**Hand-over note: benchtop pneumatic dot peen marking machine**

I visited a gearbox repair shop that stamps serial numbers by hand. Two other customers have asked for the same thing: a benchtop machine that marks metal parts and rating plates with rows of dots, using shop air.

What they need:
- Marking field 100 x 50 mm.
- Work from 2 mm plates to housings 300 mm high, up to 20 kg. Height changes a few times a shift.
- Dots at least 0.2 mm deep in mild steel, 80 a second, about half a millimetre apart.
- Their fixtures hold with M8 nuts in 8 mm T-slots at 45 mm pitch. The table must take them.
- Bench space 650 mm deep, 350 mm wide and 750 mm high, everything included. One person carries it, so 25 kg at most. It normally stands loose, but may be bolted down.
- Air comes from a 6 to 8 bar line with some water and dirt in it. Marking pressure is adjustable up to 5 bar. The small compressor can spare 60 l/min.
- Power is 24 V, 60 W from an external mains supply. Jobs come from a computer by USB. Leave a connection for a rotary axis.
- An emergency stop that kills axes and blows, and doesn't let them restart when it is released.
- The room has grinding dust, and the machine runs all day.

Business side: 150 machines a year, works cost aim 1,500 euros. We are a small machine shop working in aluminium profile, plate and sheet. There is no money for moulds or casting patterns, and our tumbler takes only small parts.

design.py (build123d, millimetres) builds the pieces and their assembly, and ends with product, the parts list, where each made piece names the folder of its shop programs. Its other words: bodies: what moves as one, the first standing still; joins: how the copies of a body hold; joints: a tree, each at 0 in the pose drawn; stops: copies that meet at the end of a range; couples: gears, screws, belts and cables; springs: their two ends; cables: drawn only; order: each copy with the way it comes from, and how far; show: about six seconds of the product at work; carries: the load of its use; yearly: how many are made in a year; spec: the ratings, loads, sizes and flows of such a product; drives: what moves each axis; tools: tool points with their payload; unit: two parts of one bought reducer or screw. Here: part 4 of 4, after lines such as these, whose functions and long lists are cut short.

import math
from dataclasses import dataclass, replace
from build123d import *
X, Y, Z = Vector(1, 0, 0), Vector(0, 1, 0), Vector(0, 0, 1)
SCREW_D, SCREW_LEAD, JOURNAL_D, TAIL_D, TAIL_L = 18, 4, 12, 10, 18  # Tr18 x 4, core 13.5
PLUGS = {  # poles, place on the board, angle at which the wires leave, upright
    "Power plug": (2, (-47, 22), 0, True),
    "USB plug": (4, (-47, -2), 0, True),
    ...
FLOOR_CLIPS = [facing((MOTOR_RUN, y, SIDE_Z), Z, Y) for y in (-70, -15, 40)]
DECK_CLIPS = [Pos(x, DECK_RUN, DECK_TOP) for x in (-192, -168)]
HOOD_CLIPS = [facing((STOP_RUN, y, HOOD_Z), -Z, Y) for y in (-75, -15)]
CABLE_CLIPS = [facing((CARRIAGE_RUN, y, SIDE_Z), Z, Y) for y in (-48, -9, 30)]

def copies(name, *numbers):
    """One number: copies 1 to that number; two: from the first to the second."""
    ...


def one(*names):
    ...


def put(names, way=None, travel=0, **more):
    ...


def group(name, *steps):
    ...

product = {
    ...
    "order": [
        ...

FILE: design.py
        group("right cheek", put("Right cheek-1"), put("Guide key-1", Y, 10), put(copies("Key screw", 5, 6), -Y, 22)), put("@right cheek", -Y, 15),
        group("left cheek", put("Left cheek-1"), put("Guide key-2", -Y, 10), put(copies("Key screw", 7, 8), Y, 22)), put("@left cheek", Y, 15),
        put(copies("Clamp pad", 2), X, 40), put(copies("Cheek screw", 6), -X, 60),
        put("Lever washer-1", -Y, 10), put(one("Lever stud", "Clamp lever"), -Y, 30), put("Lever washer-2", Y, 10), put(["Lever stud-2", "Clamp lever-2"], Y, 30),
        group("head",
              group("right side",
                    put("Right side plate-1"), put("Head dowel-1", -Z, 12), put("X buffer-1", Y, 10), put("Idler bracket-1", Y, 10), put(copies("Bracket screw", 2), Y, 30),
                    put("Home sensor-1", Y, 10), put(copies("Sensor screw", 2), Y, 30), put(copies("Standoff", 4), Y, 10), group("board", put("Control board-1"), put(one(*PLUGS), Y, 10)), put("@board", Y, 10), put(copies("Board screw", 4), Y, 10),
                    put(copies("X shaft", 2), Y, 12)),
              put("@right side"),
              group("carriage",
                    put("Carriage-1"), put("X bushing-1", -Y, 42), put("X bushing-2", Y, 42), put(copies("Y bushing", 2), -X, 35), put(copies("Y bushing", 3, 4), X, 35),
                    group("air rod", put("Air rod-1"), put("Rod liner-1", -X, 195)), put("Lower rod-1", -X, 170), put("@air rod", -X, 170),
                    group("yoke", put("Yoke-1"), put("Stop pin-1", Z, 12), put("Y buffer-1", Z, 12), put("Home flag-2", Y, 10), put(copies("Flag screw", 3, 4), Y, 10)),
                    put("@yoke", X, 20), put(copies("Yoke set screw", 2), -Y, 12), put("Fitting-2", X, 10),
                    group("deck",
                          put("Deck-1"), put(one("Y motor", "Y motor rotor"), Z, 30), put(copies("Y motor screw", 4), -Z, 16), put("Y pulley-1", -Z, 22), put("Pulley set screw-2", X, 10),
                          put("Idler spacer-1", -Z, 10), put(one("Y idler", "Y idler ring"), -Z, 10), put("Y idler screw-1", -Z, 40), put("Idler washer-3", Z, 12), put("Idler nut-2", Z, 12), put("Y belt-1", in_place="threaded"),
                          group("valve", put("Valve-1"), put("Fitting-1", X, 10), put("Silencer-1", -Z, 10), put("Elbow-1", Y, 10)), put("@valve", -Z, 12), put(copies("Valve screw", 2), Z, 16),
                          put("Home sensor-2", -Z, 10), put(copies("Sensor screw", 3, 4), -Z, 30), put("Chain bracket-1", -Z, 10), put(copies("Chain screw", 2), -Z, 30),
                          put("X bushing unit-1", Z, 10), put(copies("Unit screw", 4), Z, 45), put("Home flag-1", Z, 10), put(copies("Flag screw", 2), Z, 10),
                          put("Junction block-1", Z, 10), put(copies("Junction screw", 2), Z, 30), put(copies("Deck clip", len(DECK_CLIPS)), Z, 10)),
                    put("@deck", Z, 50), put(copies("Deck screw", 4), Z, 20), put("Belt clamp-2", path=[[0, -2, 0], [0, 0, -40]]), put(copies("Clamp screw", 3, 4), -Y, 40),
                    put("X belt-1", in_place="threaded"), put("Belt clamp-1", path=[[2, 0, 0], [0, 0, -50]]), put(copies("Clamp screw", 2), X, 14)),
              put("@carriage", Y, 180),
              group("left side",
                    put("Left side plate-1"), put("Head dowel-2", -Z, 12), put("X buffer-2", -Y, 10),
                    group("regulator", put("Regulator-1"), put("Elbow-2", -X, 10), put("Elbow-3", X, 10)), put("@regulator", -Y, 40), put("Regulator nut-1", Y, 40),
                    group("filter", put("Air filter-1"), put("Elbow-4", -X, 10), put("Elbow-5", X, 10)), put("@filter", Y, 10), put(copies("Filter screw", 2), Y, 35)),
              put("@left side", Y, 60), put(copies("Shaft screw", 2), Y, 14),
              group("X drive",
                    put("Motor plate-1"),
                    group("X motor", put(one("X motor", "X motor rotor")), put("X pulley-1", Z, 25), put("Pulley set screw-1", X, 10)),
                    put("@X motor", -Z, 25), put(copies("X motor screw", 4), Z, 16)),
              put("@X drive", -Z, 60), put(copies("Motor plate screw", 2), Y, 20),
              put("Idler washer-1", Z, 20), put(one("X idler", "X idler ring"), Z, 20), put("X idler screw-1", Z, 32), put("Idler washer-2", -Z, 30), put("Idler nut-1", -Z, 30),
              group("floor",
                    put("Floor panel-1"), put(copies("Chain stud", 2), -Z, 10), put("Cable chain-1", Z, 10), put(copies("Chain nut", 2), Z, 20),
                    put(copies("Floor clip", len(FLOOR_CLIPS)) + copies("Cable clip", len(CABLE_CLIPS)), Z, 10)),
              put("@floor", path=[[0, 0, -24], [30, 0, 0]]), put(copies("Floor screw", 2), -Z, 14), put(copies("Cover screw", 7, 10), X, 14),
              put(one("Rotary socket", "USB socket", "Power jack"), X, 20), put(copies("Socket nut", 2) + one("Jack nut"), path=[[-16, 0, 0], [0, 0, 50]]),
              put("Front panel-1", -X, 45), put(copies("Cover screw", 5, 6), -Z, 14),
              group("stylus",
                    put("Stylus block-1"), put("Rod seal-1", X, 14), put("Upper cushion-1", -Z, 40), put("Cylinder-1", -Z, 35), put("Piston-1", -Z, 35), put("Lower cushion-1", -Z, 16),
                    group("nose", put("Nose-1"), put("Guide bush-1", Z, 36), put("Return spring-1", Z, 24), put("Marking pin-1", Z, 56)), put("@nose", -Z, 25)),
              put("@stylus", -X, 14), put(copies("Block set screw", 2), -Y, 12),
              group("hood", put("Hood-1"), put("Stop button-1", Z, 32), put("Stop button nut-1", -Z, 32), put(copies("Hood clip", len(HOOD_CLIPS)), -Z, 10)),
              put("@hood", Z, 90), put(copies("Cover screw", 2), -X, 14), put(copies("Cover screw", 3, 4), X, 14)),
        put("@head", Z, 20), put(copies("Head screw", 2), -Z, 25),
    ],
    "show": [
        {"move": {"right lever": 90, "left lever": 90}, "seconds": 0.4},
        {"move": {"handwheel": -64.5 * 360 / SCREW_LEAD}, "seconds": 1.5},
        {"move": {"right lever": 0, "left lever": 0}, "seconds": 0.4},
        *[step for x, y in ((-50, 50), (-25, 10), (0, 50), (25, 10), (50, 50)) for step in ({"move": {"X": x, "Y": y}, "seconds": 0.5}, {"move": {"strike": 5}, "seconds": 0.1}, {"move": {"strike": 0}, "seconds": 0.1})],
        {"move": {"X": 0, "Y": 0}, "seconds": 0.6},
    ],
}
